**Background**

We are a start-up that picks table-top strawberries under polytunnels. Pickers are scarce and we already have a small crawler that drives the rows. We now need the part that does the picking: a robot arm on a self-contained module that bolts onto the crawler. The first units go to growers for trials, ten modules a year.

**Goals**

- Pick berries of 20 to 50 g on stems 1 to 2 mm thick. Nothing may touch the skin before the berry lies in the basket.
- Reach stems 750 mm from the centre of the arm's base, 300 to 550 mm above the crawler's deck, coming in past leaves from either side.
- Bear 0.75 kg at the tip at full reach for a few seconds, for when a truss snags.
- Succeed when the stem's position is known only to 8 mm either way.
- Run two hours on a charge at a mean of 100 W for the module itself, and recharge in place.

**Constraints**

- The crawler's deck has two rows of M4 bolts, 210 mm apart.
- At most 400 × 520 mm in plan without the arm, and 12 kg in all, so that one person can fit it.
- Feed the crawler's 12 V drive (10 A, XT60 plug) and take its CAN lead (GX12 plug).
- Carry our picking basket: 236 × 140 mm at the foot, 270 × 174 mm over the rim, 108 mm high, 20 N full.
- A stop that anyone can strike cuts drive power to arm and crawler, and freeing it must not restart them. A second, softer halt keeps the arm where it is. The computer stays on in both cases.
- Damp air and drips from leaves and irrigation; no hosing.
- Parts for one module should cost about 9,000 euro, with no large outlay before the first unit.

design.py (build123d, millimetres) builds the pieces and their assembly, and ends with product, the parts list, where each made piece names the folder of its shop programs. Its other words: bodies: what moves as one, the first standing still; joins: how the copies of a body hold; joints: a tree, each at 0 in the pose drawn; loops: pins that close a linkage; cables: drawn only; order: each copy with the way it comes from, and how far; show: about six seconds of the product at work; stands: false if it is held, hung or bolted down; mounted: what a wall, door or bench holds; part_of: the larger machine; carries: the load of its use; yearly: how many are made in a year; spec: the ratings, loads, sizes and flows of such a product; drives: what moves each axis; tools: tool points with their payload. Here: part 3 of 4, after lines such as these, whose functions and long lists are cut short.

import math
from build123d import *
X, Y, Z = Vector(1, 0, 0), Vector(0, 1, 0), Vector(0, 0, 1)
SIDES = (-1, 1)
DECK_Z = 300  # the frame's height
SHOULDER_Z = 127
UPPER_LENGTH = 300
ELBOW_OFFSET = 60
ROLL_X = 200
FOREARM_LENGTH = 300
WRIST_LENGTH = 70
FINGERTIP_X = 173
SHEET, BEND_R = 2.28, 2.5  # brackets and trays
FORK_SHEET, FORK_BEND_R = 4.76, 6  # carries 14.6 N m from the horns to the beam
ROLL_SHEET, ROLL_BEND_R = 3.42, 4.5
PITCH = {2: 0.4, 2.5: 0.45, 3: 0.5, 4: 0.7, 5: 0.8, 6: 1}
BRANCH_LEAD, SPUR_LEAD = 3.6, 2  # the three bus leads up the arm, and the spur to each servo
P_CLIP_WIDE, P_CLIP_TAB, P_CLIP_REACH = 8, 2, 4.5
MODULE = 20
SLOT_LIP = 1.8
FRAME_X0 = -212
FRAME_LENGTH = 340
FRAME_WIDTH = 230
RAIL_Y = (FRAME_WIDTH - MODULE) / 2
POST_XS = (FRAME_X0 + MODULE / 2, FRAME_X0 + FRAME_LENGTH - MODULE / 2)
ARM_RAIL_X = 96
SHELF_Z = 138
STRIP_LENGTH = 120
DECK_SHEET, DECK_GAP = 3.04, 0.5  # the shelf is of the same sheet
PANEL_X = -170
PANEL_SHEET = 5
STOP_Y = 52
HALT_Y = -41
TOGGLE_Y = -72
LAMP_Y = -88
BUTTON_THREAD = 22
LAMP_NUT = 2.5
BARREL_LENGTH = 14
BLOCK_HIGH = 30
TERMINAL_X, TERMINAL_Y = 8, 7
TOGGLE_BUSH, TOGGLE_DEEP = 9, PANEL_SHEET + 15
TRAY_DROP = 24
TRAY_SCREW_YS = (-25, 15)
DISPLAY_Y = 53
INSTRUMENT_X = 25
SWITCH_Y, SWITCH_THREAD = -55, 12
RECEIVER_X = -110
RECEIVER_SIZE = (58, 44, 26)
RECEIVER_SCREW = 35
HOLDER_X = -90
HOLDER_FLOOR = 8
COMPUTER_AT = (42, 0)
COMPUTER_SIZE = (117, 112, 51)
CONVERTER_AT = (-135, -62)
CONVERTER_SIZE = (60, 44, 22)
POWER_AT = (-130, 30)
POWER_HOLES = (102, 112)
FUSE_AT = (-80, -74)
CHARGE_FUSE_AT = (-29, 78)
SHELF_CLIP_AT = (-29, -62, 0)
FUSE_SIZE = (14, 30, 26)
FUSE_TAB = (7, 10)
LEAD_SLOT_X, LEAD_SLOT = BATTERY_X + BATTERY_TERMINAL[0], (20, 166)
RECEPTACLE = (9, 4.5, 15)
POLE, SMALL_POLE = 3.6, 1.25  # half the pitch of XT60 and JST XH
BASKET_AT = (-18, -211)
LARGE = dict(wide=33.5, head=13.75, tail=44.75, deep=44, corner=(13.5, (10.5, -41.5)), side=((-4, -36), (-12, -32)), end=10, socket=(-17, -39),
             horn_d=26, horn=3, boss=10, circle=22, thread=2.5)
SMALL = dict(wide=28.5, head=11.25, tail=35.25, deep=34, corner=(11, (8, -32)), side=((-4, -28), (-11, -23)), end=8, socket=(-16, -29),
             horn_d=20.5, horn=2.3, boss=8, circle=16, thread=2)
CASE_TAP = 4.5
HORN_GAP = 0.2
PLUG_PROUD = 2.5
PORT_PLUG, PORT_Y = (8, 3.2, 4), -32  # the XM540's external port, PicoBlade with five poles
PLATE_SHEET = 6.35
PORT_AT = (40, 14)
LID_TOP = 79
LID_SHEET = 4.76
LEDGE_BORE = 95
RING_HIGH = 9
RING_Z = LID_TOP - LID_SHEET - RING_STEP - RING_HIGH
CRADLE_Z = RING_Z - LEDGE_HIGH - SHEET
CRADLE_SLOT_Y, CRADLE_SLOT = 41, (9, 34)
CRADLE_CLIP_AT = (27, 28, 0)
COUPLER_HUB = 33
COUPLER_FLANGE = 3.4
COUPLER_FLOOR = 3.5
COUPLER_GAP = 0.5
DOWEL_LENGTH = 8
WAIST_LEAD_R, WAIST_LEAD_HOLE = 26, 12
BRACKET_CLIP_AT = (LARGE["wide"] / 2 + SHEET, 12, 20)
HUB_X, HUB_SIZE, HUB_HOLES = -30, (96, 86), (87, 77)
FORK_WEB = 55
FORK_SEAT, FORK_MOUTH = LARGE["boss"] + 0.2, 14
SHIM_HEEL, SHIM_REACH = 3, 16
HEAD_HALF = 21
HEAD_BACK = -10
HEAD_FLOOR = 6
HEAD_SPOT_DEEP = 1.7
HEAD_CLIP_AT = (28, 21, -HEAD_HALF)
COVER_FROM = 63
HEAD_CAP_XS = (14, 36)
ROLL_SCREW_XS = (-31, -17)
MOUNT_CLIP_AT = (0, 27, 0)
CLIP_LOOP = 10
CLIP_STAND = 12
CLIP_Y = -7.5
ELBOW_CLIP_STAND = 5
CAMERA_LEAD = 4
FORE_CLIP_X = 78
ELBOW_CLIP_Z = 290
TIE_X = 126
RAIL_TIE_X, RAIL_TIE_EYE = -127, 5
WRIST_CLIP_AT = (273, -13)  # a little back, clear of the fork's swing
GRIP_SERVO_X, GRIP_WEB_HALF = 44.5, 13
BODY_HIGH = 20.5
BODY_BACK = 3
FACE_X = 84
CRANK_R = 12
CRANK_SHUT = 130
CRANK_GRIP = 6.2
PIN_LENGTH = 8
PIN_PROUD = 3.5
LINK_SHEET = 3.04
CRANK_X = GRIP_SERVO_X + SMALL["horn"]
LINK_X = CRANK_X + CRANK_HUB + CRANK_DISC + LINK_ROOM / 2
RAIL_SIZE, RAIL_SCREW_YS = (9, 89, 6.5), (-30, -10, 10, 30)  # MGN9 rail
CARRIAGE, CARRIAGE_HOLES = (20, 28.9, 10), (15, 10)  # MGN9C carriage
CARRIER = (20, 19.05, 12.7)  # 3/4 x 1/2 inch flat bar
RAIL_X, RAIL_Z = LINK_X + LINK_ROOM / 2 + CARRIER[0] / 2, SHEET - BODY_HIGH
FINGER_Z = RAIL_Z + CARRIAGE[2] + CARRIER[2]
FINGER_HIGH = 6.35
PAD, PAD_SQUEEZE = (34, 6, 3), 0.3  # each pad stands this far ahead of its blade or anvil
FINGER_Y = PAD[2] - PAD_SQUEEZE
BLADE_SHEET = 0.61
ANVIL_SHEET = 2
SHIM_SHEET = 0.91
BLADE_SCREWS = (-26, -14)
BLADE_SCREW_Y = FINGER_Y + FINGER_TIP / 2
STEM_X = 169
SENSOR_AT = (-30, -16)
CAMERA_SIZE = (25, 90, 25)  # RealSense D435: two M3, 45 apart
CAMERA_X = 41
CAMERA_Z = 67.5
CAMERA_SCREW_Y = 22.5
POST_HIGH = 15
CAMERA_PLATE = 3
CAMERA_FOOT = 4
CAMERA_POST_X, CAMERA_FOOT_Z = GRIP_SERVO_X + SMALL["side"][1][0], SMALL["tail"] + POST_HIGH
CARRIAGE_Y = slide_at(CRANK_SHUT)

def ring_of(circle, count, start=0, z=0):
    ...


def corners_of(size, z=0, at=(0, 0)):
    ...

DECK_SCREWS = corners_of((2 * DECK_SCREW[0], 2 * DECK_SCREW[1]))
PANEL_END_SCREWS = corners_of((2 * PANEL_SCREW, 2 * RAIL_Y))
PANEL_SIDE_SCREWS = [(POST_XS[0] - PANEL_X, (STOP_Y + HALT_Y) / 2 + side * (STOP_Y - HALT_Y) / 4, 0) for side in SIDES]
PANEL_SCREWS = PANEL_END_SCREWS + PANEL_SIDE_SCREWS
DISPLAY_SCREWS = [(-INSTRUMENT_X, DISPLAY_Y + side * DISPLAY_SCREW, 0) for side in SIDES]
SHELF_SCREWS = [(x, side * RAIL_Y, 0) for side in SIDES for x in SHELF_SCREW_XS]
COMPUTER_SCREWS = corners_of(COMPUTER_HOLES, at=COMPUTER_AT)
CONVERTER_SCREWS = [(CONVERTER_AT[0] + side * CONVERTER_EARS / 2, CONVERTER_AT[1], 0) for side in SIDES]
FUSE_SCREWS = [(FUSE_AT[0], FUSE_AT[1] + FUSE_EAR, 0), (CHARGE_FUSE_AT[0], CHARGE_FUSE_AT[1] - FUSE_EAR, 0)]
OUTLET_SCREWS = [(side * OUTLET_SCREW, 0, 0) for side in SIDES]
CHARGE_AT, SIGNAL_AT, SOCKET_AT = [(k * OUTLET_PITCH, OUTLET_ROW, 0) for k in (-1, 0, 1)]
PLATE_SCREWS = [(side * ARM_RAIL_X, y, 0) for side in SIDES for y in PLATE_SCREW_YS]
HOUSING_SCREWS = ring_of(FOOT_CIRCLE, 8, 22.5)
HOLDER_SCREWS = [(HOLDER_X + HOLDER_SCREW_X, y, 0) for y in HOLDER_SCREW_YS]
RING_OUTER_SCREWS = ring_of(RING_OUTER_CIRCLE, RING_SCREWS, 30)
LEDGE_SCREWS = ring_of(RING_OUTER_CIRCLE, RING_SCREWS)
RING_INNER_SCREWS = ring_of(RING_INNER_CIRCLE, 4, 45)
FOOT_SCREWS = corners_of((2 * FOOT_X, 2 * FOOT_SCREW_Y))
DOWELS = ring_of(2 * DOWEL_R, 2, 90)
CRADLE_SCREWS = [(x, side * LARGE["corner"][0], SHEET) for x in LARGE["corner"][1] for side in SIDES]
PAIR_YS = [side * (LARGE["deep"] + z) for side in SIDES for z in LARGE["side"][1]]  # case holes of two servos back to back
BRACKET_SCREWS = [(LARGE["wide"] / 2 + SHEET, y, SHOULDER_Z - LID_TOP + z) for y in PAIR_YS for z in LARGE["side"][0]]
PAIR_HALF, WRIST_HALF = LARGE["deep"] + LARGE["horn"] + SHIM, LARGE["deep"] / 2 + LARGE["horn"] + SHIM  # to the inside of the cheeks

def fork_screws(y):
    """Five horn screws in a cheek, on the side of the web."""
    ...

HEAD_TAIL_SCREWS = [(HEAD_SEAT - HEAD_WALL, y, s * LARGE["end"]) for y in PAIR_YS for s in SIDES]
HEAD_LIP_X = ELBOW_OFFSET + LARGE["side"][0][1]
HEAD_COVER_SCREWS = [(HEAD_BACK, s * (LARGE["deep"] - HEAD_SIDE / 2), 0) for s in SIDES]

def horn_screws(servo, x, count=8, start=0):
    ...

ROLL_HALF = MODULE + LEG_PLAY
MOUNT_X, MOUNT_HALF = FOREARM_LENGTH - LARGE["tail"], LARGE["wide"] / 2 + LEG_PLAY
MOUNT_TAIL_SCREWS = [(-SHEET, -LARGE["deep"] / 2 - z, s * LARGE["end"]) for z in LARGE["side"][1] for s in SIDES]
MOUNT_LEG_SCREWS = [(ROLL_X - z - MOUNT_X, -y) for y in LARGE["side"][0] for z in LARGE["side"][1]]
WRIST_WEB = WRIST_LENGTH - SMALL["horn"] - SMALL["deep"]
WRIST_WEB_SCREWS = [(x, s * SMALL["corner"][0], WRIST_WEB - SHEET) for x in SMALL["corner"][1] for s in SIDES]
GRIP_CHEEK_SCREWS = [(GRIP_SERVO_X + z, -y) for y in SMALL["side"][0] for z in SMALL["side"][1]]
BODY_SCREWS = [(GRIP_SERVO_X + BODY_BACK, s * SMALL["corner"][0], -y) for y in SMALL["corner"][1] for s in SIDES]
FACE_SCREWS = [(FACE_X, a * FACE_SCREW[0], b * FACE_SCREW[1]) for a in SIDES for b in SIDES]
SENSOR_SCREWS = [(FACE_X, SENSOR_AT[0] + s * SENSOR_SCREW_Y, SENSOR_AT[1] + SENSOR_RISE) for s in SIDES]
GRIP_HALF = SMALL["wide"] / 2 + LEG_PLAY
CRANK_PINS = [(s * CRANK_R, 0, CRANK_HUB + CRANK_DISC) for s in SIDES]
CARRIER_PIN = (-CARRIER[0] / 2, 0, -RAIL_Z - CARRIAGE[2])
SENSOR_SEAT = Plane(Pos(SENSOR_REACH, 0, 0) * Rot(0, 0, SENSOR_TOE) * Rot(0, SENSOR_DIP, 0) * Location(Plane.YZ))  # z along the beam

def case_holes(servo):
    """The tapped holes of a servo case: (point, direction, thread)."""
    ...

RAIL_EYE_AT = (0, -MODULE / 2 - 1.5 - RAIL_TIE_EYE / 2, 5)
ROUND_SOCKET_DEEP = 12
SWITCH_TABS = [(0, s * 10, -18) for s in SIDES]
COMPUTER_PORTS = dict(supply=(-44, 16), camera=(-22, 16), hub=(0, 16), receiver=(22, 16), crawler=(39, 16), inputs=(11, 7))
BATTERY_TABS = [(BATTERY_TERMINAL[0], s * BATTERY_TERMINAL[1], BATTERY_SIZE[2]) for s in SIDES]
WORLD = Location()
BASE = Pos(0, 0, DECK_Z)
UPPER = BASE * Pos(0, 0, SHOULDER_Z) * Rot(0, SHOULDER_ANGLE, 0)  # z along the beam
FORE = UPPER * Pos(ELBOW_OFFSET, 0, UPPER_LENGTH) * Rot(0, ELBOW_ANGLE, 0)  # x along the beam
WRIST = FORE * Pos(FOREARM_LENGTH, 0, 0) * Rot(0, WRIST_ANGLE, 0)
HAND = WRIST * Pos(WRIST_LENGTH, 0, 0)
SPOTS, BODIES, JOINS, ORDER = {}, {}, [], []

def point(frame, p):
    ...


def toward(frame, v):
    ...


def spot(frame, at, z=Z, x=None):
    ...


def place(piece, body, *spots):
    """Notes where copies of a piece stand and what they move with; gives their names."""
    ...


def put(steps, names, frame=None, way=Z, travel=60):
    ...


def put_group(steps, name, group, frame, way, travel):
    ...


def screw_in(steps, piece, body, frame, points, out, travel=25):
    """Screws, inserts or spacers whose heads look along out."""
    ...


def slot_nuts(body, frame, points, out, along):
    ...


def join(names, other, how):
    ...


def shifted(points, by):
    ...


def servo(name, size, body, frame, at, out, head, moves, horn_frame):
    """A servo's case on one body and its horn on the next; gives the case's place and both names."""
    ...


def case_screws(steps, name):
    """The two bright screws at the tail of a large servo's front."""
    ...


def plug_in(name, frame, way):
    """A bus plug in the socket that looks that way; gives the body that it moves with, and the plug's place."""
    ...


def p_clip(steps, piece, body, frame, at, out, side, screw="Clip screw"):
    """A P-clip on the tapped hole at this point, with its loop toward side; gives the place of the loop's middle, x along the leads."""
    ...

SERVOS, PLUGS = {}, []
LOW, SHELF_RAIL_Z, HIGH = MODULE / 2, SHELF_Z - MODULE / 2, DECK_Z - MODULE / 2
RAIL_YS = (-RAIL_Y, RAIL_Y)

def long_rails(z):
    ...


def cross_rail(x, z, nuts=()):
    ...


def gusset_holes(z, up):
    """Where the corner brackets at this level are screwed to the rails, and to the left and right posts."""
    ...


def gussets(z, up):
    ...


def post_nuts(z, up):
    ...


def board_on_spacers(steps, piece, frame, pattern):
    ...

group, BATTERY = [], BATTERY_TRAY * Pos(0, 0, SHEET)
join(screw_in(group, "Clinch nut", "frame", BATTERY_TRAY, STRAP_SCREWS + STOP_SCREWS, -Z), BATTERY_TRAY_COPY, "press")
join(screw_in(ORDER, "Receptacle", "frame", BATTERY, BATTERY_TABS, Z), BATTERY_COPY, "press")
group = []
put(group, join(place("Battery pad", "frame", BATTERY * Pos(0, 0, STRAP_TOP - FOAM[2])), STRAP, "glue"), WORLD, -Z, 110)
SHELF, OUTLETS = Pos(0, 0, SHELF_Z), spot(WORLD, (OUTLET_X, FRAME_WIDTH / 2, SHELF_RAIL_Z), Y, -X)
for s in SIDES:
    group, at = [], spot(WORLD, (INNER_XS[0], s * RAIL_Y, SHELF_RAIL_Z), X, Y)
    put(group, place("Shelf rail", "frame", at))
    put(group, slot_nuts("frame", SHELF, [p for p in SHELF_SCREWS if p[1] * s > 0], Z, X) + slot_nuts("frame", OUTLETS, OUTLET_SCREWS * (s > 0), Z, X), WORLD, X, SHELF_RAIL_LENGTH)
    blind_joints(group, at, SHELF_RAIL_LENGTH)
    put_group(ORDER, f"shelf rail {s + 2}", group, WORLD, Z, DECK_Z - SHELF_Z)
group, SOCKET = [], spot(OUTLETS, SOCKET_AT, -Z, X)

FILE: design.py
screw_in(ORDER, "Slot screw", "frame", OUTLETS, shifted(OUTLET_SCREWS, Z * SHEET), Z)
group, ON_SHELF = [], SHELF * Pos(0, 0, DECK_SHEET)
SHELF_COPY = put(group, place("Shelf", "frame", SHELF))
put(group, join(place("Shelf edging", "frame", ON_SHELF * Pos(LEAD_SLOT_X, 0, 0)), SHELF_COPY, "glue"), WORLD)
COMPUTER, CONVERTER, FUSE = (ON_SHELF * Pos(*at) for at in (COMPUTER_AT, CONVERTER_AT, FUSE_AT))
CHARGE_FUSE = ON_SHELF * Pos(*CHARGE_FUSE_AT) * Rot(0, 0, 180)
put(group, place("Computer", "frame", COMPUTER) + place("Converter", "frame", CONVERTER) + place("Main fuse", "frame", FUSE) + place("Charge fuse", "frame", CHARGE_FUSE), WORLD)
screw_in(group, "Computer screw", "frame", SHELF, COMPUTER_SCREWS, -Z)
screw_in(group, "Board screw", "frame", ON_SHELF, shifted(CONVERTER_SCREWS + FUSE_SCREWS, Z * 2), Z)
SHELF_EYE = p_clip(group, "Lead clip", "frame", ON_SHELF, SHELF_CLIP_AT, Z, -X, "Board screw")
POWER_BOARD = board_on_spacers(group, "Power board", ON_SHELF * Pos(*POWER_AT), POWER_HOLES)
put_group(ORDER, "shelf", group, WORLD, Z, DECK_Z - SHELF_Z + 10)
BASKET_TRAY = put(ORDER, place("Basket tray", "frame", ON_SHELF), WORLD, Z, DECK_Z - SHELF_Z)
screw_in(ORDER, "Slot screw", "frame", ON_SHELF, [p for p in SHELF_SCREWS if p[1] > 0], Z)
screw_in(ORDER, "Tray screw", "frame", ON_SHELF, shifted([p for p in SHELF_SCREWS if p[1] < 0], Z * SHEET), Z)
post_nuts(DECK_Z - MODULE, -1)
for x, post in zip(POST_XS, ("Post-1", "Post-3")):
    put(ORDER, join(place("Slot strip", "frame", spot(WORLD, (x, -FRAME_WIDTH / 2, DECK_Z - MODULE - 8 - STRIP_LENGTH / 2), -Y, Z)), [post], "snap"), WORLD, -Y, 20)

# The top of the frame, with the instrument tray on the arm's left rail
top, PANEL, TRAY = [], Pos(PANEL_X, 0, DECK_Z), Pos(-ARM_RAIL_X - MODULE / 2, 0, DECK_Z - TRAY_DROP)
RECEIVER = Pos(RECEIVER_X, FRAME_WIDTH / 2, HIGH)
RECEIVER_SCREWS = [(s * RECEIVER_SCREW, 0, 0) for s in SIDES]
TRAY_SCREWS = [(0, y, TRAY_DROP - MODULE / 2) for y in TRAY_SCREW_YS]
TOP_RAILS = put(top, long_rails(HIGH))
put(top, slot_nuts("frame", PANEL, PANEL_END_SCREWS, Z, X) + slot_nuts("frame", WORLD, gusset_holes(DECK_Z - MODULE, -1)[0], -Z, X)
    + slot_nuts("frame", RECEIVER, RECEIVER_SCREWS, Y, X), WORLD, -X, FRAME_LENGTH)
arm_nuts = lambda s: (shifted([p for p in PLATE_SCREWS if p[0] * s > 0], Z * DECK_Z), Z)
group = cross_rail(-ARM_RAIL_X, HIGH, [arm_nuts(-1), (shifted(TRAY_SCREWS, TRAY.position), -X)])
put(group, place("Instrument tray", "frame", TRAY), WORLD, -X)
screw_in(group, "Slot screw", "frame", TRAY, shifted(TRAY_SCREWS, -X * SHEET), -X)
DISPLAY, SWITCH = TRAY * Pos(-INSTRUMENT_X, DISPLAY_Y, SHEET), TRAY * Pos(-INSTRUMENT_X, SWITCH_Y, 0)
put(group, place("Display", "frame", DISPLAY), WORLD)
screw_in(group, "Mounting screw", "frame", TRAY, DISPLAY_SCREWS, -Z)
SWITCH_COPY = put(group, place("Main switch", "frame", SWITCH), WORLD, -Z)
join(screw_in(group, "Receptacle", "frame", SWITCH, SWITCH_TABS, -Z), SWITCH_COPY, "press")
screw_in(group, "Switch nut", "frame", SWITCH, [(0, 0, SHEET)], Z, 40)
put_group(top, "left arm rail", group, WORLD, -X, 140)
put_group(top, "right arm rail", cross_rail(ARM_RAIL_X, HIGH, [arm_nuts(1)]), WORLD, X, 60)
for s, x in zip(SIDES, POST_XS):
    put_group(top, f"top cross rail {s + 2}", cross_rail(x, HIGH, [(shifted(PANEL_SIDE_SCREWS, PANEL.position), Z)] * (s < 0)), WORLD, X * s, 40)
put_group(ORDER, "frame top", top, WORLD, Z, 80)
gussets(DECK_Z - MODULE, -1)
for s, x in zip(SIDES, (FRAME_X0, FRAME_X0 + FRAME_LENGTH)):
    caps = put(ORDER, place("End cap", "frame", *[spot(WORLD, (x, y, z), X * s, Y) for z in (LOW, HIGH) for y in RAIL_YS]), WORLD, X * s, 20)
    JOINS.extend([cap, f"Long rail-{k + 1}", "press"] for k, cap in enumerate(caps))
put(ORDER, place("Receiver", "frame", RECEIVER), WORLD, Y)
screw_in(ORDER, "Slot screw", "frame", RECEIVER, shifted(RECEIVER_SCREWS, Y * 3), Y)

group = []
STOP, HALT, TOGGLE, LAMP = (PANEL * Pos(0, y, PANEL_SHEET) for y in (STOP_Y, HALT_Y, TOGGLE_Y, LAMP_Y))
UNDER = Pos(0, 0, -PANEL_SHEET)
put(group, place("Control panel", "frame", PANEL))
put(group, place("Stop collar", "frame", STOP), WORLD)
put(group, place("Stop button", "frame", STOP) + place("Stop button head", "frame", STOP), WORLD)
put(group, place("Halt button", "frame", HALT) + place("Halt button head", "frame", HALT), WORLD)
put(group, place("Contact block", "frame", STOP * UNDER, HALT * UNDER), WORLD, -Z)
put(group, place("Toggle switch", "frame", TOGGLE), WORLD, -Z)
screw_in(group, "Toggle nut", "frame", TOGGLE, [(0, 0, 0)], Z)
put(group, place("Lamp", "frame", LAMP), WORLD)
put(group, place("Lamp nut", "frame", LAMP * UNDER * Pos(0, 0, -LAMP_NUT)), WORLD, -Z, 25)
put_group(ORDER, "panel", group, WORLD, Z, 80)
screw_in(ORDER, "Panel screw", "frame", PANEL, shifted(PANEL_SCREWS, Z * PANEL_SHEET), Z)

# The base: waist servo and slewing ring in the housing, hub board under the deck
base, housing, cradle, deck = [], [], [], []
ON_PLATE, CRADLE, RING = BASE * Pos(0, 0, PLATE_SHEET), BASE * Pos(0, 0, CRADLE_Z), BASE * Pos(0, 0, RING_Z)
COUPLER, ON_LID = CRADLE * Pos(0, 0, LARGE["horn"]), BASE * Pos(0, 0, LID_TOP)
put(base, place("Base plate", "frame", BASE))
HOUSING = put(housing, place("Housing", "frame", ON_PLATE))
join(screw_in(housing, "Insert M4", "frame", ON_PLATE, HOUSING_SCREWS, -Z), HOUSING, "press")
join(screw_in(housing, "Insert M4", "frame", CRADLE, shifted(LEDGE_SCREWS, Z * SHEET), -Z), HOUSING, "press")
join(screw_in(housing, "Insert M4", "frame", RING, RING_OUTER_SCREWS, Z), HOUSING, "press")
CRADLE_COPY = put(cradle, place("Waist cradle", "frame", CRADLE))
put(cradle, join(place("Cradle edging", "frame", spot(CRADLE, (0, CRADLE_SLOT_Y, 0), -Z, Y)), CRADLE_COPY, "glue"), WORLD, -Z, 20)
CRADLE_EYE = p_clip(cradle, "Bundle clip", "frame", CRADLE, CRADLE_CLIP_AT, -Z, Y)
put(cradle, servo("waist", LARGE, "frame", CRADLE, (0, 0, 0), Z, X, "turntable", (BASE, X))[1], WORLD, -Z)
screw_in(cradle, "Cradle screw", "frame", CRADLE, CRADLE_SCREWS, Z)
put(cradle, place("Waist coupler", "turntable", COUPLER), WORLD)
screw_in(cradle, "Horn screw", "turntable", COUPLER, ring_of(LARGE["circle"], 8, 0, COUPLER_FLOOR), Z)
put_group(housing, "waist drive", cradle, WORLD, -Z, 80)
screw_in(housing, "Slot screw", "frame", CRADLE, LEDGE_SCREWS, -Z, 50)
put(housing, place("Slewing ring outer", "frame", RING) + place("Slewing ring inner", "turntable", RING), WORLD)
screw_in(housing, "Seat screw", "frame", RING, shifted(RING_OUTER_SCREWS, Z * RING_HIGH / 2), Z)


def fit_plugs(steps):
    while PLUGS:
        names, at = PLUGS.pop(0)
        put(steps, names, at, Z, 10)


WAIST_IN = plug_in("waist", WORLD, Y)
fit_plugs(cradle)
put_group(base, "housing", housing, WORLD, Z, 80)
screw_in(base, "Housing screw", "frame", BASE, HOUSING_SCREWS, -Z)
DECK = put(deck, place("Deck", "frame", BASE * Pos(0, 0, -DECK_SHEET)))
join(screw_in(deck, "Deck bush", "frame", BASE, [(*PORT_AT, -DECK_SHEET)], -Z), DECK, "snap")
HUB_BOARD = board_on_spacers(deck, "Hub board", spot(BASE, (HUB_X, 0, -DECK_SHEET), -Z, -X), HUB_HOLES)
put_group(base, "deck", deck, WORLD, -Z, 60)
screw_in(base, "Deck screw", "frame", ON_PLATE, DECK_SCREWS, Z)
screw_in(base, "Deck nut", "frame", BASE, shifted(DECK_SCREWS, -Z * DECK_SHEET), -Z)
put_group(ORDER, "base", base, WORLD, Z, 60)
screw_in(ORDER, "Plate screw", "frame", ON_PLATE, PLATE_SCREWS, Z)
put(ORDER, place("Holder", "frame", ON_PLATE * Pos(HOLDER_X, 0, 0)), WORLD, Z, 80)
screw_in(ORDER, "Holder screw", "frame", ON_PLATE, shifted(HOLDER_SCREWS, Z * HOLDER_FLOOR), Z)

# The turntable and the shoulder pair
group = []
LID = put(group, place("Lid", "turntable", ON_LID * Pos(0, 0, -LID_SHEET)))
join(screw_in(group, "Dowel", "turntable", ON_LID, shifted(DOWELS, -Z * DOWEL_LENGTH), Z), LID, "press")
put_group(ORDER, "lid", group, WORLD, Z, 60)
join(screw_in(ORDER, "Lid bush", "turntable", ON_LID, [(WAIST_LEAD_R, 0, 0)], Z), LID, "snap")
group = []
for s, name in zip(SIDES, ("near shoulder", "far shoulder")):
    put(group, servo(name, LARGE, "turntable", BASE, (0, s * LARGE["deep"], SHOULDER_Z), Y * s, Z, "upper arm", (UPPER, Z))[1], WORLD if group else None, Y * s)
    case_screws(group, name)
for side in (ON_LID, ON_LID * Rot(0, 0, 180)):
    put(group, place("Shoulder bracket", "turntable", side), side, X)
    screw_in(group, "Case screw", "turntable", side, BRACKET_SCREWS, X)
SHOULDER_EYE = p_clip(group, "Bundle clip", "turntable", ON_LID, BRACKET_CLIP_AT, X, -Y)
put_group(ORDER, "shoulder pair", group, WORLD, Z, 60)
screw_in(ORDER, "Ring screw", "turntable", ON_LID, shifted(RING_INNER_SCREWS, Z * SHEET), Z)
screw_in(ORDER, "Mounting screw", "turntable", ON_LID, shifted(FOOT_SCREWS, Z * SHEET), Z)
SHOULDER_IN = {s: plug_in(name, WORLD, X) for s, name in zip(SIDES, ("near shoulder", "far shoulder"))}
fit_plugs(ORDER)
put(ORDER, join(place("Pair cap", "turntable", spot(BASE, (0, 0, SHOULDER_Z), -Y, X)), SERVOS["near shoulder"][3], "glue"), WORLD, (1, 0, 1), 30)


def fork_and_beam(beam, body, frame):
    """A link's fork and beam, built aside; frame has z along the beam."""
    steps = []
    names = put(steps, place(beam, body, frame * Pos(0, 0, FORK_WEB)))
    put(steps, place("Link fork", body, frame), frame, -Z)
    screw_in(steps, "Beam screw, thread lock", body, frame, [(0, s * MODULE / 2, FORK_WEB - FORK_SHEET) for s in SIDES], -Z)
    return steps, names


def onto_horns(name, group, piece, body, frame, half, thick):
    """The fork slides on until it sits on the horns' bosses; the shims follow from inside the fork."""
    put_group(ORDER, name, group, frame, Z, 60)
    for s in SIDES:
        shim = place("Horn shim", body, spot(frame, (0, s * half, 0), -Y * s, X * s))
        ORDER.append({"put": shim, "path": [[round(c * way, 4) for c in toward(frame, axis)] for axis, way in ((Z, SHIM_HEEL + FORK_SEAT / 2 + 0.1), (X, 40))]})
    for s in SIDES:
        screw_in(ORDER, piece, body, frame, fork_screws(s * (half + thick)), Y * s)


# The upper arm, its head and the elbow pair
group, UPPER_BEAM_COPY = fork_and_beam("Upper beam", "upper arm", UPPER)
onto_horns("upper arm", group, "Fork screw", "upper arm", UPPER, PAIR_HALF, FORK_SHEET)
group, HEAD = [], UPPER * Pos(0, 0, UPPER_LENGTH)
HEAD_COPY = put(group, place("Elbow head", "upper arm", HEAD))
for s, name in zip(SIDES, ("near elbow", "far elbow")):
    put(group, servo(name, LARGE, "upper arm", HEAD, (ELBOW_OFFSET, s * LARGE["deep"], 0), Y * s, X, "forearm", (FORE, X))[1], HEAD, X)
for s in SIDES:
    put(group, place("Head shim", "upper arm", *[spot(HEAD, (HEAD_LIP_X, k * LARGE["deep"] / 2, s * LARGE["wide"] / 2), Z * s, X) for k in SIDES]), HEAD, X, 25)
screw_in(group, "Horn screw", "upper arm", HEAD, HEAD_TAIL_SCREWS, -X)
for s in SIDES:
    screw_in(group, "Case screw", "upper arm", HEAD, [(HEAD_LIP_X, y, s * (HEAD_HALF - HEAD_SPOT_DEEP)) for y in PAIR_YS], Z * s)
ELBOW_EYE = p_clip(group, "Bundle clip", "upper arm", HEAD, HEAD_CLIP_AT, -Z, Y, "Board screw")
put_group(ORDER, "elbow head", group, UPPER, Z, 40)
screw_in(ORDER, "Beam screw, thread lock", "upper arm", HEAD, [(0, s * MODULE / 2, HEAD_FLOOR - HEAD_HALF) for s in SIDES], Z, 60)
HEAD_BACK_FACE = spot(HEAD, (HEAD_BACK, 0, 0), -X, Y)
HEAD_COVER = put(ORDER, place("Head cover", "upper arm", HEAD_BACK_FACE), HEAD, -X, 20)
screw_in(ORDER, "Horn screw", "upper arm", HEAD, shifted(HEAD_COVER_SCREWS, -X * SHEET), -X)
ELBOW_IN = {s: plug_in(name, HEAD, -Z) for s, name in zip(SIDES, ("near elbow", "far elbow"))}
fit_plugs(ORDER)
put(ORDER, join(place("Pair cap", "upper arm", spot(HEAD, (ELBOW_OFFSET, 0, 0), Y, Z)), SERVOS["near elbow"][3], "glue"), HEAD, (1, 0, 1), 30)
for s in SIDES:
    put(ORDER, join(place("Head cap", "upper arm", spot(HEAD, (sum(HEAD_CAP_XS) / 2, s * LARGE["deep"], HEAD_HALF), Z, X * -s)), HEAD_COPY, "glue"), HEAD, Z, 30)

# The forearm: beam, roll servo, pitch servo and idler
ALONG_FORE, ALONG_WRIST = FORE * Rot(0, 90, 0), WRIST * Rot(0, 90, 0)
ROLL_FACE, MOUNT = FORE * Pos(ROLL_X - LARGE["horn"], 0, 0), FORE * Pos(MOUNT_X, 0, 0)
group, FORE_BEAM_COPY = fork_and_beam("Forearm beam", "forearm", ALONG_FORE)
put(group, [n for s in SIDES for n in slot_nuts("forearm", ROLL_FACE, [(x, s * MODULE, 0) for x in ROLL_SCREW_XS], Y * s, X)], FORE, X, 40)
onto_horns("forearm", group, "Fork screw", "forearm", ALONG_FORE, PAIR_HALF, FORK_SHEET)
group, IDLER = [], spot(FORE, (FOREARM_LENGTH, LARGE["deep"] / 2, 0), Y, X)
IDLER_TURNED = spot(WRIST, (0, LARGE["deep"] / 2, 0), Y, X)
put(group, servo("wrist pitch", LARGE, "lower forearm", FORE, (FOREARM_LENGTH, -LARGE["deep"] / 2, 0), -Y, X, "wrist", (WRIST, X))[1])
case_screws(group, "wrist pitch")
idler = []
DISC = put(idler, place("Idler disc", "wrist", IDLER_TURNED))
INNER = place("Idler bearing inner", "lower forearm", IDLER)
put(idler, INNER + join(place("Idler bearing outer", "wrist", IDLER_TURNED), DISC, "press"), IDLER, -Z, 20)
put(idler, join(place("Idler hub", "lower forearm", IDLER), INNER, "press"), IDLER, Z, 20)
put_group(group, "idler", idler, IDLER, Z, 20)
screw_in(group, "Idler screw", "lower forearm", IDLER, [(0, 0, 4)], Z)

put(group, place("Wrist mount", "lower forearm", MOUNT), FORE, -X)
screw_in(group, "Case screw", "lower forearm", MOUNT, MOUNT_TAIL_SCREWS, -X, 60)
MOUNT_EYE = p_clip(group, "Splice clip", "lower forearm", MOUNT, MOUNT_CLIP_AT, X, Y, "Board screw")
put(group, servo("forearm roll", LARGE, "lower forearm", FORE, (ROLL_X, 0, 0), -X, -Y, "forearm", (FORE, Y))[1], FORE, -X)
case_screws(group, "forearm roll")
for s in SIDES:
    screw_in(group, "Case screw", "lower forearm", MOUNT, [(x, y, s * (MOUNT_HALF + SHEET)) for x, y in MOUNT_LEG_SCREWS], Z * s)
put(group, place("Roll bracket", "forearm", ROLL_FACE), FORE, -X)
screw_in(group, "Horn screw", "forearm", ROLL_FACE, horn_screws(LARGE, -ROLL_SHEET), -X, 50)
put_group(ORDER, "lower forearm", group, FORE, X, 50)
for s in SIDES:
    screw_in(ORDER, "Roll screw, thread lock", "forearm", ROLL_FACE, [(x, s * (ROLL_HALF + ROLL_SHEET), 0) for x in ROLL_SCREW_XS], Y * s)
ROLL_IN, PITCH_IN = plug_in("forearm roll", FORE, Z), plug_in("wrist pitch", FORE, Z)
PITCH_PORT = ("lower forearm", spot(SERVOS["wrist pitch"][2], (0, PORT_Y, -LARGE["deep"]), -Z, X))
PLUGS.append((join(place("Port plug", *PITCH_PORT), SERVOS["wrist pitch"][3], "press"), PITCH_PORT[1]))
fit_plugs(ORDER)

# The wrist, with the gripper's bracket on its horn
group = []
put(group, servo("wrist roll", SMALL, "wrist", WRIST, (WRIST_LENGTH - SMALL["horn"], 0, 0), X, -Z, "gripper", (HAND, Y))[1])
put(group, place("Wrist fork", "wrist", ALONG_WRIST), WRIST, -X)
screw_in(group, "Case screw", "wrist", ALONG_WRIST, WRIST_WEB_SCREWS, -Z, 45)
onto_horns("wrist", group, "Case screw", "wrist", ALONG_WRIST, WRIST_HALF, SHEET)
put(ORDER, join(place("Wrist cap", "wrist", WRIST * Pos(WRIST_WEB, 0, SMALL["tail"])), SERVOS["wrist roll"][3], "glue"), WRIST, Z, 30)
put(ORDER, place("Gripper bracket", "gripper", HAND), HAND, X)
screw_in(ORDER, "Small horn screw", "gripper", HAND, horn_screws(SMALL, SHEET), X, 50)  # all eight, for the horn takes only 2 mm of thread

# The gripper, built on the bench
gripper, crank, front = [], [], []
CRANK = spot(HAND * Rot(CRANK_SHUT, 0, 0), (CRANK_X, 0, 0), X, Y)
put(gripper, servo("gripper", SMALL, "gripper", HAND, (GRIP_SERVO_X, 0, 0), X, -Z, "crank", (CRANK, X))[1])
BODY = put(gripper, place("Gripper body", "gripper", HAND), HAND, X)
join(screw_in(gripper, "Insert M2.5", "gripper", HAND, shifted(FACE_SCREWS, -X * SHEET), X), BODY, "press")
screw_in(gripper, "Horn screw", "gripper", HAND, BODY_SCREWS, X, 45)
CRANK_COPY = put(crank, place("Crank", "crank", CRANK))
join(screw_in(crank, "Pin", "crank", CRANK, shifted(CRANK_PINS, Z * (PIN_PROUD - PIN_LENGTH)), Z), CRANK_COPY, "press")
put_group(gripper, "crank", crank, HAND, X, 45)
screw_in(gripper, "Crank screw", "crank", CRANK, ring_of(SMALL["circle"], 4, 45, CRANK_GRIP), Z, 45)
FINGERS = {-1: "near", 1: "far"}
crank_pin = lambda s: Vector(LINK_X, s * CRANK_R * math.cos(math.radians(CRANK_SHUT)), s * CRANK_R * math.sin(math.radians(CRANK_SHUT)))
finger_pin = lambda s: Vector(LINK_X, s * CARRIAGE_Y, 0)
put(gripper, [place("Link", f"{FINGERS[s]} link", spot(HAND, crank_pin(s) - X * LINK_SHEET / 2, X, finger_pin(s) - crank_pin(s)))[0] for s in SIDES], HAND, X, 40)
put(front, place("Face plate", "gripper", HAND))
CARRIAGES = {s: HAND * Pos(RAIL_X, s * CARRIAGE_Y, RAIL_Z) for s in SIDES}
put(front, place("Ball rail", "gripper", HAND * Pos(RAIL_X, 0, RAIL_Z)) + [place("Carriage", f"{FINGERS[s]} finger", CARRIAGES[s])[0] for s in SIDES], HAND, -X, 40)
screw_in(front, "Mounting screw", "gripper", HAND, [(RAIL_X, y, -BODY_HIGH) for y in RAIL_SCREW_YS], -Z)
TIP = HAND * Pos(FINGERTIP_X, 0, FINGER_Z + FINGER_HIGH)
for s in SIDES:
    body, carrier, seat = f"{FINGERS[s]} finger", [], CARRIAGES[s] * Pos(0, 0, CARRIAGE[2])
    CARRIER_COPY = put(carrier, place("Finger carrier", body, seat))
    join(screw_in(carrier, "Pin", body, seat, [Vector(CARRIER_PIN) + X * (PIN_LENGTH - PIN_PROUD)], -X), CARRIER_COPY, "press")
    put_group(front, f"{FINGERS[s]} carrier", carrier, HAND, -X, 40)
    FINGER = put(front, place("Blade finger" if s < 0 else "Anvil finger", body, HAND * Pos(0, 0, FINGER_Z + FINGER_HIGH * (s < 0)) * Rot(90 - 90 * s, 0, 0)), HAND, -X, 130)
    screw_in(front, "Finger screw", body, seat, corners_of(CARRIAGE_HOLES, CARRIER[2] + FINGER_HIGH), Z, 40)
    put(front, join(place("Stem pad", body, spot(TIP, (-PAD[0] / 2, s * FINGER_Y, -FINGER_HIGH / 2), Y * -s, X)), FINGER, "glue"), HAND, X, 40)
    for piece, z in [("Blade shim", 0), ("Blade", SHIM_SHEET)] if s < 0 else [("Anvil", 0)]:
        put(front, place(piece, body, TIP * Pos(0, 0, z)), HAND, Z, 20)
    screw_in(front, "Blade screw", body, TIP, [(x, s * BLADE_SCREW_Y, SHIM_SHEET + BLADE_SHEET if s < 0 else ANVIL_SHEET) for x in BLADE_SCREWS], Z)
SENSOR_HOLDER = HAND * Pos(FACE_X, *SENSOR_AT)
SENSOR = SENSOR_HOLDER * Location(SENSOR_SEAT)
put(front, place("Sensor holder", "gripper", SENSOR_HOLDER), HAND, X)
screw_in(front, "Sensor screw", "gripper", HAND, shifted(SENSOR_SCREWS, X * BODY_BACK), X)
put(front, place("Sensor nut", "gripper", SENSOR * Pos(0, 0, -6)), SENSOR, -Y, 20)
put(front, place("Fruit sensor", "gripper", SENSOR), SENSOR, Z, 30)
put(front, place("Sensor nut", "gripper", SENSOR), SENSOR, Z, 30)
put_group(gripper, "gripper front", front, HAND, X, 40)
screw_in(gripper, "Face screw", "gripper", HAND, FACE_SCREWS, X)
put_group(ORDER, "gripper", gripper, HAND, X, 50)
for s in SIDES:
    screw_in(ORDER, "Case screw", "gripper", HAND, [(x, s * (GRIP_HALF + SHEET), z) for x, z in GRIP_CHEEK_SCREWS], Y * s)
WRIST_EYE = p_clip(ORDER, "Lead clip", "wrist", WRIST, (WRIST_LENGTH - SMALL["horn"] + SMALL["side"][1][1], SMALL["wide"] / 2, -SMALL["side"][0][0]), Y, -Z, "Case screw")
WRIST_IN, GRIPPER_IN = plug_in("wrist roll", WRIST, Y), plug_in("gripper", HAND, Y)
fit_plugs(ORDER)

# Camera, clips, cover and basket
CAMERA, CAMERA_POSTS = HAND * Pos(CAMERA_X, 0, CAMERA_Z), [(CAMERA_POST_X, s * SMALL["end"], SMALL["tail"]) for s in SIDES]
screw_in(ORDER, "Camera post", "gripper", HAND, CAMERA_POSTS, Z)
put(ORDER, place("Camera bracket", "gripper", HAND), HAND, Z, 30)
screw_in(ORDER, "Face screw", "gripper", HAND, shifted(CAMERA_POSTS, Z * (POST_HIGH + CAMERA_FOOT)), Z, 40)
CAMERA_COPY = put(ORDER, place("Camera", "gripper", CAMERA) + place("Camera glass", "gripper", CAMERA), HAND, X)
screw_in(ORDER, "Mounting screw", "gripper", CAMERA, [(-CAMERA_PLATE, s * CAMERA_SCREW_Y, 0) for s in SIDES], -X)
put(ORDER, join(place("Camera plug", "gripper", CAMERA), CAMERA_COPY, "press"), HAND, -Y, 20)
WRIST_CLIP, FORE_CLIP = FORE * Pos(*WRIST_CLIP_AT, LARGE["wide"] / 2), FORE * Pos(FORE_CLIP_X, 0, MODULE / 2)
ELBOW_CLIP = spot(UPPER, (HEAD_BACK - SHEET, 0, ELBOW_CLIP_Z), -X, Z)
put(ORDER, join(place("Cable clip", "lower forearm", WRIST_CLIP), SERVOS["wrist pitch"][3], "glue") + join(place("Cable clip", "forearm", FORE_CLIP), FORE_BEAM_COPY, "glue"), FORE, Z, 30)
put(ORDER, join(place("Elbow clip", "upper arm", ELBOW_CLIP), HEAD_COVER, "glue"), UPPER, -X, 20)
ORDER.append({"put": join(place("Cable tie", "forearm", ALONG_FORE * Pos(0, 0, TIE_X)), FORE_BEAM_COPY, "tie"), "in_place": "tied"})
RAIL_TIE = Pos(RAIL_TIE_X, -RAIL_Y, HIGH)
ORDER.append({"put": join(place("Rail tie", "frame", RAIL_TIE), TOP_RAILS, "tie"), "in_place": "tied"})
put(ORDER, join(place("Arm cover", "upper arm", UPPER * Pos(0, 0, COVER_FROM)), UPPER_BEAM_COPY, "snap"), UPPER, -X, 30)
put(ORDER, join(place("Basket", "frame", ON_SHELF * Pos(*BASKET_AT, SHEET)), BASKET_TRAY, "rests"), WORLD, Z, 40)
STEM_AT = (STEM_X, 0, FINGER_Z + FINGER_HIGH - 0.32)
BERRY, group = Pos(*point(HAND, STEM_AT)), []
FRUIT = put(group, place("Strawberry", "far finger", BERRY))
put(group, join(place("Strawberry stem", "far finger", BERRY), FRUIT, "press"), WORLD, Z, 20)
put_group(ORDER, "berry", group, WORLD, -Z, 30)


# ---- Leads

def via(body, frame, p, way):
    return [body, point(frame, p), toward(frame, way)]


def leaves(plug):
    return via(*plug, (0, 0, PLUG_PROUD), Z)


def enters(plug):
    return via(*plug, (0, 0, PLUG_PROUD), -Z)


def lead(d, *through, finish="black rubber"):
    return {"d": d, "finish": finish, "through": list(through)}


def fixed(p, way, frame=WORLD):
    return via("frame", frame, p, way)


HUB_PLUGS = dict(supply=(-38, 5), usb=(21, 24), wrist=(-27, -30), elbow=(-9, -30), shoulder=(9, -30), waist=(27, -30))
POWER_PLUGS = dict(battery=(44, -35), crawler=(44, 42), arm=(-44, 42), computer=(-10, -51), stop=(-46, -32), reset=(-46, -21), status=(-46, -7), stop_return=(-46, 8), lamp=(-46, 22), display=(-30, -53))
hub_plug = lambda name, way: fixed((*HUB_PLUGS[name], 0), way, HUB_BOARD)
power_plug = lambda name, way, dx=0, dy=0: fixed((POWER_PLUGS[name][0] + dx, POWER_PLUGS[name][1] + dy, 0), way, POWER_BOARD)
port = lambda name, way, dy=0: fixed((1 - COMPUTER_SIZE[0] / 2, COMPUTER_PORTS[name][0] + dy, COMPUTER_PORTS[name][1]), way, COMPUTER)
contact = lambda button, s, row, way: fixed((s * TERMINAL_X, row * TERMINAL_Y, -PANEL_SHEET - BLOCK_HIGH - 6), way, button)
battery_tab = lambda k, way: fixed(Vector(BATTERY_TABS[k]) + Z * RECEPTACLE[2], way, BATTERY)
switch_tab = lambda k, way: fixed(Vector(SWITCH_TABS[k]) - Z * RECEPTACLE[2], way, SWITCH)
fuse_tab = lambda s, way, fuse=FUSE: fixed((FUSE_SIZE[0] / 2, s * FUSE_TAB[0], FUSE_TAB[1]), way, fuse)
socket_back = lambda at, dx=0: fixed((at[0] + dx, at[1], SHEET - ROUND_SOCKET_DEEP), Z, OUTLETS)
SLOT_Y, RED, PLUS, GREY = MODULE - SLOT_LIP - BRANCH_LEAD / 2, "#7a1c26 rubber", "red rubber", "grey rubber"

# In the waist the three branch leads are laced one above the other, 11 high in a chamber 15 high. They run along the housing's ledge, turn back in a bight of R13.7
# and lie on the coupler's hub. At 180 degrees each way the bight rolls 52 degrees, and meets neither the slot nor the way out. Angles are round the waist
WALL_R, HUB_R = (LEDGE_BORE - BRANCH_LEAD) / 2, (COUPLER_HUB + BRANCH_LEAD) / 2
WALL_FROM, BIGHT_AT, HUB_TO = 125, 182, 45
BUNDLE = ring_of(1.16 * BRANCH_LEAD, 3, 90)  # three leads in a round hole


def round_waist(body, radius, angle, z, way):
    return via(body, BASE * Rot(0, 0, angle), (radius, 0, z), way)


def through_waist(name, k):
    """From the hub board to the clip on the shoulder bracket; k counts the leads from the chamber's floor."""
    (u, v, _), z, bight = BUNDLE[k], CRADLE_Z + SHEET + (k + 0.55) * BRANCH_LEAD, (WALL_R - HUB_R) / 2
    return [hub_plug(name, Z), fixed((PORT_AT[0] - 22, PORT_AT[1] - 14 + 4 * k, -48), (1, 0.8, 0), BASE), fixed((PORT_AT[0] + u, PORT_AT[1] + v, -14), Z, BASE),
            fixed((PORT_AT[0] + u, PORT_AT[1] + v, 4), Z, BASE), fixed((PORT_AT[0] + 4 + u, 26 + v, 29), (-0.1, 0.7, 0.7), BASE),
            fixed(CRADLE_EYE.position + Vector(0, u, -v), (-1, 0.15, 0)), fixed((-7 + 7 * k, CRADLE_SLOT_Y, CRADLE_Z + SHEET / 2), (-1, 0, 0.5 + 0.1 * k), BASE),
            round_waist("frame", WALL_R, WALL_FROM, z, Y), round_waist("frame", WALL_R, BIGHT_AT, z, Y),
            via("frame", BASE * Rot(0, 0, BIGHT_AT), (HUB_R + bight, bight, z), -X),
            *[round_waist("turntable", HUB_R, a, z, -Y) for a in (BIGHT_AT, (BIGHT_AT + HUB_TO) / 2, HUB_TO + 10 - 5 * k)],
            via("turntable", BASE, (WAIST_LEAD_R + u, v - 0.5, LID_TOP - LID_SHEET - COUPLER_GAP - COUPLER_FLANGE), (0, -0.15, 1)),
            via("turntable", WORLD, SHOULDER_EYE.position + Vector(u, v, -P_CLIP_WIDE / 2), Z)]


def up_the_beam(k):
    """From the shoulder's clip, over the joint with slack for the parked arm, and under the orange cover, to the clip on the elbow head."""
    x, gap = (k - 0.5) * BRANCH_LEAD, k * BRANCH_LEAD
    return [via("turntable", BASE, (34, gap - 7, 131), (0, -0.25, 1)), via("upper arm", UPPER, (41, gap, 30), (-0.5, 0.55, 0.8)), via("upper arm", UPPER, (21 + x, 23 + gap, 54), (-0.9, 0.4, 1)),
            via("upper arm", UPPER, (3 + x, 23 + gap, 69), (-0.45, -0.5, 1)), via("upper arm", UPPER, (x, SLOT_Y, 86), Z), via("upper arm", UPPER, (x, SLOT_Y, 238), Z),
            via("upper arm", UPPER, (3 + x, 23 + gap, 256), (0.4, 0.5, 1)), via("upper arm", WORLD, (ELBOW_EYE * Pos(0, x, 0)).position, toward(UPPER, X))]


SHOULDER_SPLICE = via("turntable", WORLD, SHOULDER_EYE.position + Vector(BUNDLE[2]), Z)
ELBOW_SPLICE = up_the_beam(0)[-1]
WRIST_SPLICE = via("lower forearm", WORLD, MOUNT_EYE.position, toward(FORE, Z))


def over_the_wrist(gap):
    """From the wrist's splice past the pitch joint, outside the fork."""
    return [WRIST_SPLICE, via("lower forearm", FORE, (272, 38 + gap, 18), X), via("lower forearm", FORE, (290, 40 + gap, 0), (0.6, 0, -1)), via("wrist", WRIST, (12, 38 + gap, -16), X)]


def over_the_roll(gap):
    """Through the clip on the wrist servo, with slack for half a turn each way."""
    return [via("wrist", WORLD, (WRIST_EYE * Pos(0, gap - 1, 0)).position, toward(WRIST, X)), via("wrist", WRIST, (60, 36, 2 * gap), (0.3, 1, 0.2)), via("wrist", WRIST, (74, 66, 10 + 2 * gap), X),
            via("gripper", HAND, (17, 42, 16 - gap), (0, -1, 0))]


BUS_LEADS = [
    lead(SPUR_LEAD, hub_plug("waist", Z), fixed((-20, -14, -40), (1, 0.4, 0), BASE), fixed((PORT_AT[0] - 6, PORT_AT[1] + 3, -12), Z, BASE), fixed((PORT_AT[0] - 6, PORT_AT[1] + 3, 2), Z, BASE),
         fixed((12, 32, 14), -X, BASE), fixed((-8, 30, 10), (-1, -0.2, -0.1), BASE), enters(WAIST_IN)),
    lead(BRANCH_LEAD, *through_waist("shoulder", 2), SHOULDER_SPLICE),
    *[lead(SPUR_LEAD, SHOULDER_SPLICE, enters(SHOULDER_IN[s])) for s in SIDES],
    lead(BRANCH_LEAD, *through_waist("elbow", 1), *up_the_beam(0)),
    *[lead(SPUR_LEAD, ELBOW_SPLICE, via("upper arm", UPPER, (42, 16 + 3 * s, 269), (0.1, -1, -0.2)), enters(ELBOW_IN[s])) for s in SIDES],
    lead(BRANCH_LEAD, *through_waist("wrist", 0), *up_the_beam(1), via("upper arm", UPPER, (43, 22, 262), (0, -1, -0.8)), via("upper arm", UPPER, (30, 6, 242), (-1, -0.5, 0)),
         via("upper arm", UPPER, (17, -3, 254), (0, -0.4, 1)), via("upper arm", UPPER, (31, -12, 267), (1, -0.2, 0)), via("forearm", FORE, (53, -LOW, -19), (1, 0.05, 0.1)),
         via("forearm", FORE, (84, -LOW, LOW - SLOT_Y), X), via("forearm", FORE, (TIE_X + 1, -LOW, LOW - SLOT_Y), X), via("forearm", FORE, (160, -12, -25), (1, 0, -0.5)),
         via("lower forearm", FORE, (204, 20, -37), (0.8, 1, -0.1)), via("lower forearm", FORE, (238, 66, -40), (1, 0.4, 0)),  # slack for half a turn of the forearm each way
         via("lower forearm", FORE, (259, 51, -31), (0, -1, 0.6)), WRIST_SPLICE),
    lead(SPUR_LEAD, WRIST_SPLICE, via("lower forearm", FORE, (258, 30, 24), (-0.3, -0.7, 0.8)), via("lower forearm", FORE, (246, 19, 31), (-1, -0.5, 0)), enters(ROLL_IN)),
    lead(SPUR_LEAD, WRIST_SPLICE, via("lower forearm", FORE, (263, 28, 22), (0.6, -0.7, 0.6)), via("lower forearm", FORE, (276, 18, 26), (1, -0.3, 0)), enters(PITCH_IN)),
    lead(SPUR_LEAD, *over_the_wrist(0), via("wrist", WRIST, (32, 32, 10), (0.6, -0.3, 1)), enters(WRIST_IN)),
    lead(SPUR_LEAD, *over_the_wrist(2), *over_the_roll(0), enters(GRIPPER_IN)),
    lead(1.6, *over_the_wrist(4), *over_the_roll(2), via("gripper", HAND, (22, 22, -2), (0.4, 0, -1)), via("gripper", HAND, (46, 20, -25), (1, -0.8, -0.1)),
         via("gripper", HAND, (78, -26, -25), (1, -0.9, 0.2)), via("gripper", HAND, (91, -38, -13), (1, 0, 0.4)), via("gripper", SENSOR, (0, 0, -10), Z)),
    lead(1, WRIST_SPLICE, via("lower forearm", FORE, (264, 34, 9), X), enters(PITCH_PORT)),
]
# The red lead slides in its clips and in the eye on the rail, and is clamped on the shelf ahead of its plug. It lets waist, forearm roll and wrist roll each run through their range, but not all at once
CAMERA_LEADS = [
    lead(CAMERA_LEAD, via("gripper", CAMERA, (6.7, -CAMERA_SIZE[1] / 2 - 16, 0), -Y), via("gripper", HAND, (49, -75, 52), -Z), via("gripper", HAND, (40, -62, 28), (-0.8, 0.7, -0.2)),
         via("wrist", WRIST, (47, -28, 37), (-1, 0.25, 0.1)), via("lower forearm", WRIST_CLIP, (2, CLIP_Y, CLIP_STAND), -X), via("lower forearm", WRIST_CLIP, (-CLIP_LOOP - 2, CLIP_Y, CLIP_STAND), -X),
         via("lower forearm", FORE, (205, -13, 32), (-1, 0.08, 0)), via("forearm", FORE_CLIP, (2, CLIP_Y, CLIP_STAND), -X), via("forearm", FORE_CLIP, (-CLIP_LOOP - 2, CLIP_Y, CLIP_STAND), -X),
         via("forearm", FORE, (-10, -10, 28), -X), via("upper arm", FORE, (-80, -8, -12), -Z), via("upper arm", ELBOW_CLIP, (7, 0, ELBOW_CLIP_STAND), -X),
         via("upper arm", ELBOW_CLIP, (-7, 0, ELBOW_CLIP_STAND), -X), via("upper arm", UPPER, (-42, -10, 219), (-0.48, -0.12, -1)), fixed((-176, -35, 477), (0.6, -0.4, -0.8)),
         fixed((-127, -55, 455), (1, -0.35, -0.5)), fixed((-86, -76, 398), (0, -0.3, -1)), fixed((-105, -99, 337), (-0.6, -0.45, -1)), fixed(RAIL_EYE_AT, -Z, RAIL_TIE),
         fixed((-140, -116, 262), (-0.7, 0.2, -0.7)),  # the loops under the deck pay out about 250 mm as the arm reaches and turns
         fixed((-176, -112, 222), -Z), fixed((-146, -112, 188), X), fixed((-118, -110, 216), Z), fixed((-144, -106, 243), -X), fixed((-170, -102, 216), -Z),
         fixed((-140, -98, 186), (1, 0.1, -0.2)), fixed((-60, -96, 160), (1, 0.2, -0.4)), fixed(SHELF_EYE.position, Y), fixed((-33, -38, 152), (0.3, 1, 0.4)), port("camera", X), finish=RED),
]
FRAME_LEADS = [
    lead(4, battery_tab(0, Z), fixed((-54, -38, 151), -Y), fixed((-57, -55, 151), (-0.4, -1, 0)), fuse_tab(1, -X), finish=PLUS),
    lead(4, fuse_tab(-1, X), fixed((-56, -80, 170), Z), switch_tab(0, Z), finish=PLUS),
    lead(4, switch_tab(1, -Z), power_plug("battery", -Z, dy=-POLE), finish=PLUS),
    lead(4, battery_tab(1, Z), fixed((-55, 22, 165), Z), fixed((-70, 10, 184), (-1, -0.7, 0)), power_plug("battery", -Z, dy=POLE)),
    lead(2.4, fuse_tab(-1, X), fixed((-62, -70, 166), (0, 1, 0.3)), fixed((-62, 50, 166), (0, 1, -0.2)), fuse_tab(1, -X, CHARGE_FUSE), finish=PLUS),
    lead(2.4, fuse_tab(-1, X, CHARGE_FUSE), fixed((-50, 78, 140), (0, -0.2, -1)), fixed((-34, 82, 102), (0.5, 0.6, -0.6)), socket_back(CHARGE_AT, 2), finish=PLUS),
    lead(2.4, battery_tab(1, Z), fixed((-54, 38, 148), Y), fixed((-52, 58, 136), (0, 0.3, -1)), fixed((-34, 78, 99), (0.4, 0.8, -0.4)), socket_back(CHARGE_AT, -2)),
    *[lead(3, power_plug("crawler", Z, dy=s * POLE), fixed((-72, 70 + s * POLE, 182), (1, -0.1, 0)), fixed((LEAD_SLOT_X - 4, 68 + s * POLE, 140), -Z),
           fixed((s * POLE, 0, 6), -Z, SOCKET), finish=colour) for s, colour in zip(SIDES, ("black rubber", PLUS))],
    lead(3, port("crawler", -X), fixed((-42, 42, 157), (-1, 0.3, -0.2)), fixed((-57, 51, 138), (0, 0.3, -1)), socket_back(SIGNAL_AT), finish=GREY),
    *[lead(4, power_plug("arm", Z, dy=s * POLE), fixed((-120, 52 + s * POLE, 215), (1, -0.4, 0.1)), fixed((-18, 14 + s * POLE, 232), (1, -0.3, 0.2)),
           fixed((HUB_PLUGS["supply"][0], HUB_PLUGS["supply"][1] - s * POLE, 0), -Z, HUB_BOARD), finish=colour) for s, colour in zip(SIDES, ("black rubber", PLUS))],
    lead(3.5, port("hub", -X), fixed((-38, 4, 182), Z), hub_plug("usb", -Z), finish=GREY),
    lead(3.5, port("receiver", -X), fixed((-40, 30, 185), (0, 0.3, 1)), fixed((-95, 120, 252), (-0.3, 1, 0.3)), fixed((0, 22, MODULE / 2 - RECEIVER_SIZE[2]), Z, RECEIVER), finish=GREY),
    lead(3, power_plug("computer", Z), fixed((-128, -16, 180), X), fixed((-108, -22, 168), (0, -0.6, -1)), fixed((CONVERTER_SIZE[0] / 2 - 8, CONVERTER_SIZE[1] / 2, 14), -Y, CONVERTER)),
    lead(3, fixed((CONVERTER_SIZE[0] / 2, 18, 10), X, CONVERTER), port("supply", X)),
    *[lead(1.6, power_plug(name, Z, dy=s * SMALL_POLE), contact(STOP, s, row, Z), finish=PLUS) for name, row in (("stop", -1), ("stop_return", 1)) for s in SIDES],
    *[lead(1.6, power_plug("reset", Z, dy=s * SMALL_POLE), fixed((5 * s, 0, -TOGGLE_DEEP), Z, TOGGLE), finish=PLUS) for s in SIDES],
    *[lead(1.6, contact(HALT, s, 1, -Z), fixed((-110, -8 + s, 205), (1, 0.3, -0.4)), fixed((-48, 8 + s, 156), (1, 0.1, -0.6)), port("inputs", X, s - 3), finish=GREY) for s in SIDES],
    lead(2.4, power_plug("status", Z), fixed((-120, 20, 192), X), fixed((-48, 15, 158), (1, 0, -0.6)), port("inputs", X, 3), finish=GREY),
    *[lead(1.6, power_plug("lamp", Z, dy=s * SMALL_POLE), fixed((0, s * SMALL_POLE, -18), Z, LAMP)) for s in SIDES],
    *[lead(1.6, power_plug("display", Z, dx=s * SMALL_POLE), *[fixed((s * SMALL_POLE, 0, z), Z, DISPLAY) for z in (-20, 0)]) for s in SIDES],
]


# ---- What each piece is

def made(folder, material, finish):
    return {"folder": folder, "material": material, "finish": finish}


def unit(name, finish, grams, material="ABS", threads=()):
    return {"bought": name, "finish": finish, "material": material, "grams": grams, "threads": list(threads)}


def thread(d, at, along, length, male=False, pitch=None):
    return {"male": male, "d": d, "pitch": pitch or PITCH[d], "from": list(Vector(at)), "to": list(Vector(at) + along * length)}


def servo_pieces(kind, name, size, grams, horn_grams):
    return {f"{kind} servo": unit(name, BLACK_PLASTIC, grams - horn_grams, "aluminium 6061-T6", [thread(d, at, way, CASE_TAP) for at, way, d in case_holes(size)]),
            f"{kind} servo horn": unit(name, "aluminium", horn_grams, "aluminium 6061-T6", horn_threads(size))}


def horn_threads(size):
    return [thread(size["thread"], at, -Z, size["horn"] - HORN_GAP) for at in ring_of(size["circle"], 8, 0, size["horn"])]


def panel_nut(d, pitch, high, grams):
    return unit(f"panel nut M{d} x {pitch}", "chrome", grams, "brass C360", [thread(d, (0, 0, 0), Z, high, pitch=pitch)])


def round_socket(name, d, grams):
    return unit(name, "chrome", grams, "zinc", [thread(d, (0, 0, 0), -Z, ROUND_SOCKET_DEEP, True, 1)])


def spacer_piece(name, d, high, stud, finish, grams):
    return unit(name, finish, grams, "brass C360", [thread(d, (0, 0, 0), -Z, stud, True), thread(d, (0, 0, high), -Z, min(high - 0.6, 6))])


PROFILE, BRACKET, MACHINED, NYLON, STAINLESS = "aluminium 6063-T6", "aluminium 5052-H32", "aluminium 6061-T6", "PA12", "stainless steel 304"
SILVER, BLACK, BLACK_PLASTIC, ORANGE, DARK = "aluminium", "black anodised", "#1d1d1f plastic", "#f5a01a plastic", "blackened steel"
SCREWS = {  # standard, thread, length, finish
    "Frame screw": ("ISO7380", 5, 12, "stainless steel"), "Slot screw": ("ISO7380", 4, 8, "stainless steel"), "Tray screw": ("ISO7380", 4, 10, DARK),
    "Plate screw": ("ISO7380", 4, 12, "stainless steel"), "Deck screw": ("ISO7380", 5, 16, "stainless steel"), "Housing screw": ("ISO10642", 4, 12, DARK),
    "Ring screw": ("ISO4762", 4, 12, DARK), "Beam screw, thread lock": ("ISO4762", 5, 16, DARK), "Mounting screw": ("ISO7380", 3, 6, "stainless steel"),
    "Board screw": ("ISO7380", 3, 5, "stainless steel"), "Holder screw": ("ISO4762", 3, 14, DARK), "Idler screw": ("ISO7380", 3, 8, "stainless steel"),
    "Computer screw": ("ISO7380", 3, 8, "stainless steel"), "Panel screw": ("ISO7380", 4, 10, "stainless steel"), "Sensor screw": ("ISO4762", 2, 5, DARK), "Cradle screw": ("ISO10642", 2.5, 6, DARK),
    "Horn screw": ("ISO4762", 2.5, 6, DARK), "Case screw": ("ISO7380", 2.5, 5, DARK), "Servo case screw": ("ISO7380", 2.5, 4, "stainless steel"),
    "Face screw": ("ISO4762", 2.5, 8, "stainless steel"), "Finger screw": ("ISO4762", 3, 22, DARK), "Small horn screw": ("ISO4762", 2, 4, DARK),
    "Roll screw, thread lock": ("ISO7380", 4, 8, "stainless steel"), "Crank screw": ("ISO4762", 2, 8, DARK), "Blade screw": ("ISO4762", 2, 5, DARK),
    "Seat screw": ("ISO4762", 4, 10, DARK), "Clip screw": ("ISO7380", 3, 4, DARK),
}
SLEWING_RING = "slewing ring bearing 120 x 70 x 9, aluminium races, steel balls"
BALL_RAIL = "MGN9 miniature profile rail 89 mm, tapped from below, with two MGN9C carriages"
DEPTH_CAMERA = "RealSense D435 depth camera, USB 5 V 0.7 A"
STOP_BUTTON, HALT_BUTTON = "emergency stop button 22 mm, latching, 40 mm head", "black mushroom button 22 mm, latching, 36 mm head"
BARREL_THREAD = [thread(BUTTON_THREAD, (0, 0, -PANEL_SHEET), -Z, BARREL_LENGTH - PANEL_SHEET, True, 1)]
PIECES = {
    "Long rail": made("long_rail", PROFILE, SILVER), "Cross rail": made("cross_rail", PROFILE, SILVER),
    "Shelf rail": made("shelf_rail", PROFILE, SILVER), "Post": made("post", PROFILE, SILVER),
    "Deck": made("deck", BRACKET, SILVER), "Control panel": made("control_panel", "acrylic", "clear"),
    "Instrument tray": made("instrument_tray", BRACKET, SILVER), "Shelf": made("shelf", BRACKET, SILVER),
    "Basket tray": made("basket_tray", BRACKET, SILVER), "Battery tray": made("battery_tray", BRACKET, SILVER),
    "Battery strap": made("battery_strap", BRACKET, SILVER), "Holder": made("holder", NYLON, BLACK_PLASTIC),
    "Power board": made("power_board", "FR4", "green plastic"), "Hub board": made("hub_board", "FR4", "green plastic"),
    "Base plate": made("base_plate", MACHINED, BLACK), "Housing": made("housing", NYLON, "#262628 plastic"),
    "Waist cradle": made("waist_cradle", BRACKET, BLACK), "Waist coupler": made("waist_coupler", MACHINED, SILVER),
    "Lid": made("lid", MACHINED, BLACK), "Shoulder bracket": made("shoulder_bracket", BRACKET, BLACK),
    "Link fork": made("link_fork", BRACKET, BLACK), "Upper beam": made("upper_beam", PROFILE, BLACK),
    "Forearm beam": made("forearm_beam", PROFILE, BLACK), "Elbow head": made("elbow_head", MACHINED, BLACK),
    "Head cover": made("head_cover", BRACKET, BLACK), "Arm cover": made("arm_cover", NYLON, ORANGE),
    "Pair cap": made("pair_cap", NYLON, ORANGE), "Head cap": made("head_cap", NYLON, ORANGE), "Wrist cap": made("wrist_cap", NYLON, ORANGE),
    "Cable clip": made("cable_clip", NYLON, "white plastic"), "Elbow clip": made("elbow_clip", NYLON, "light grey plastic"),
    "Roll bracket": made("roll_bracket", BRACKET, BLACK), "Wrist mount": made("wrist_mount", BRACKET, BLACK),
    "Wrist fork": made("wrist_fork", MACHINED, BLACK), "Gripper bracket": made("gripper_bracket", BRACKET, BLACK),
    "Gripper body": made("gripper_body", NYLON, BLACK_PLASTIC), "Face plate": made("face_plate", BRACKET, SILVER),
    "Crank": made("crank", MACHINED, SILVER), "Link": made("link", "phosphor bronze", "bronze"),
    "Finger carrier": made("finger_carrier", MACHINED, SILVER), "Anvil finger": made("finger", MACHINED, BLACK),
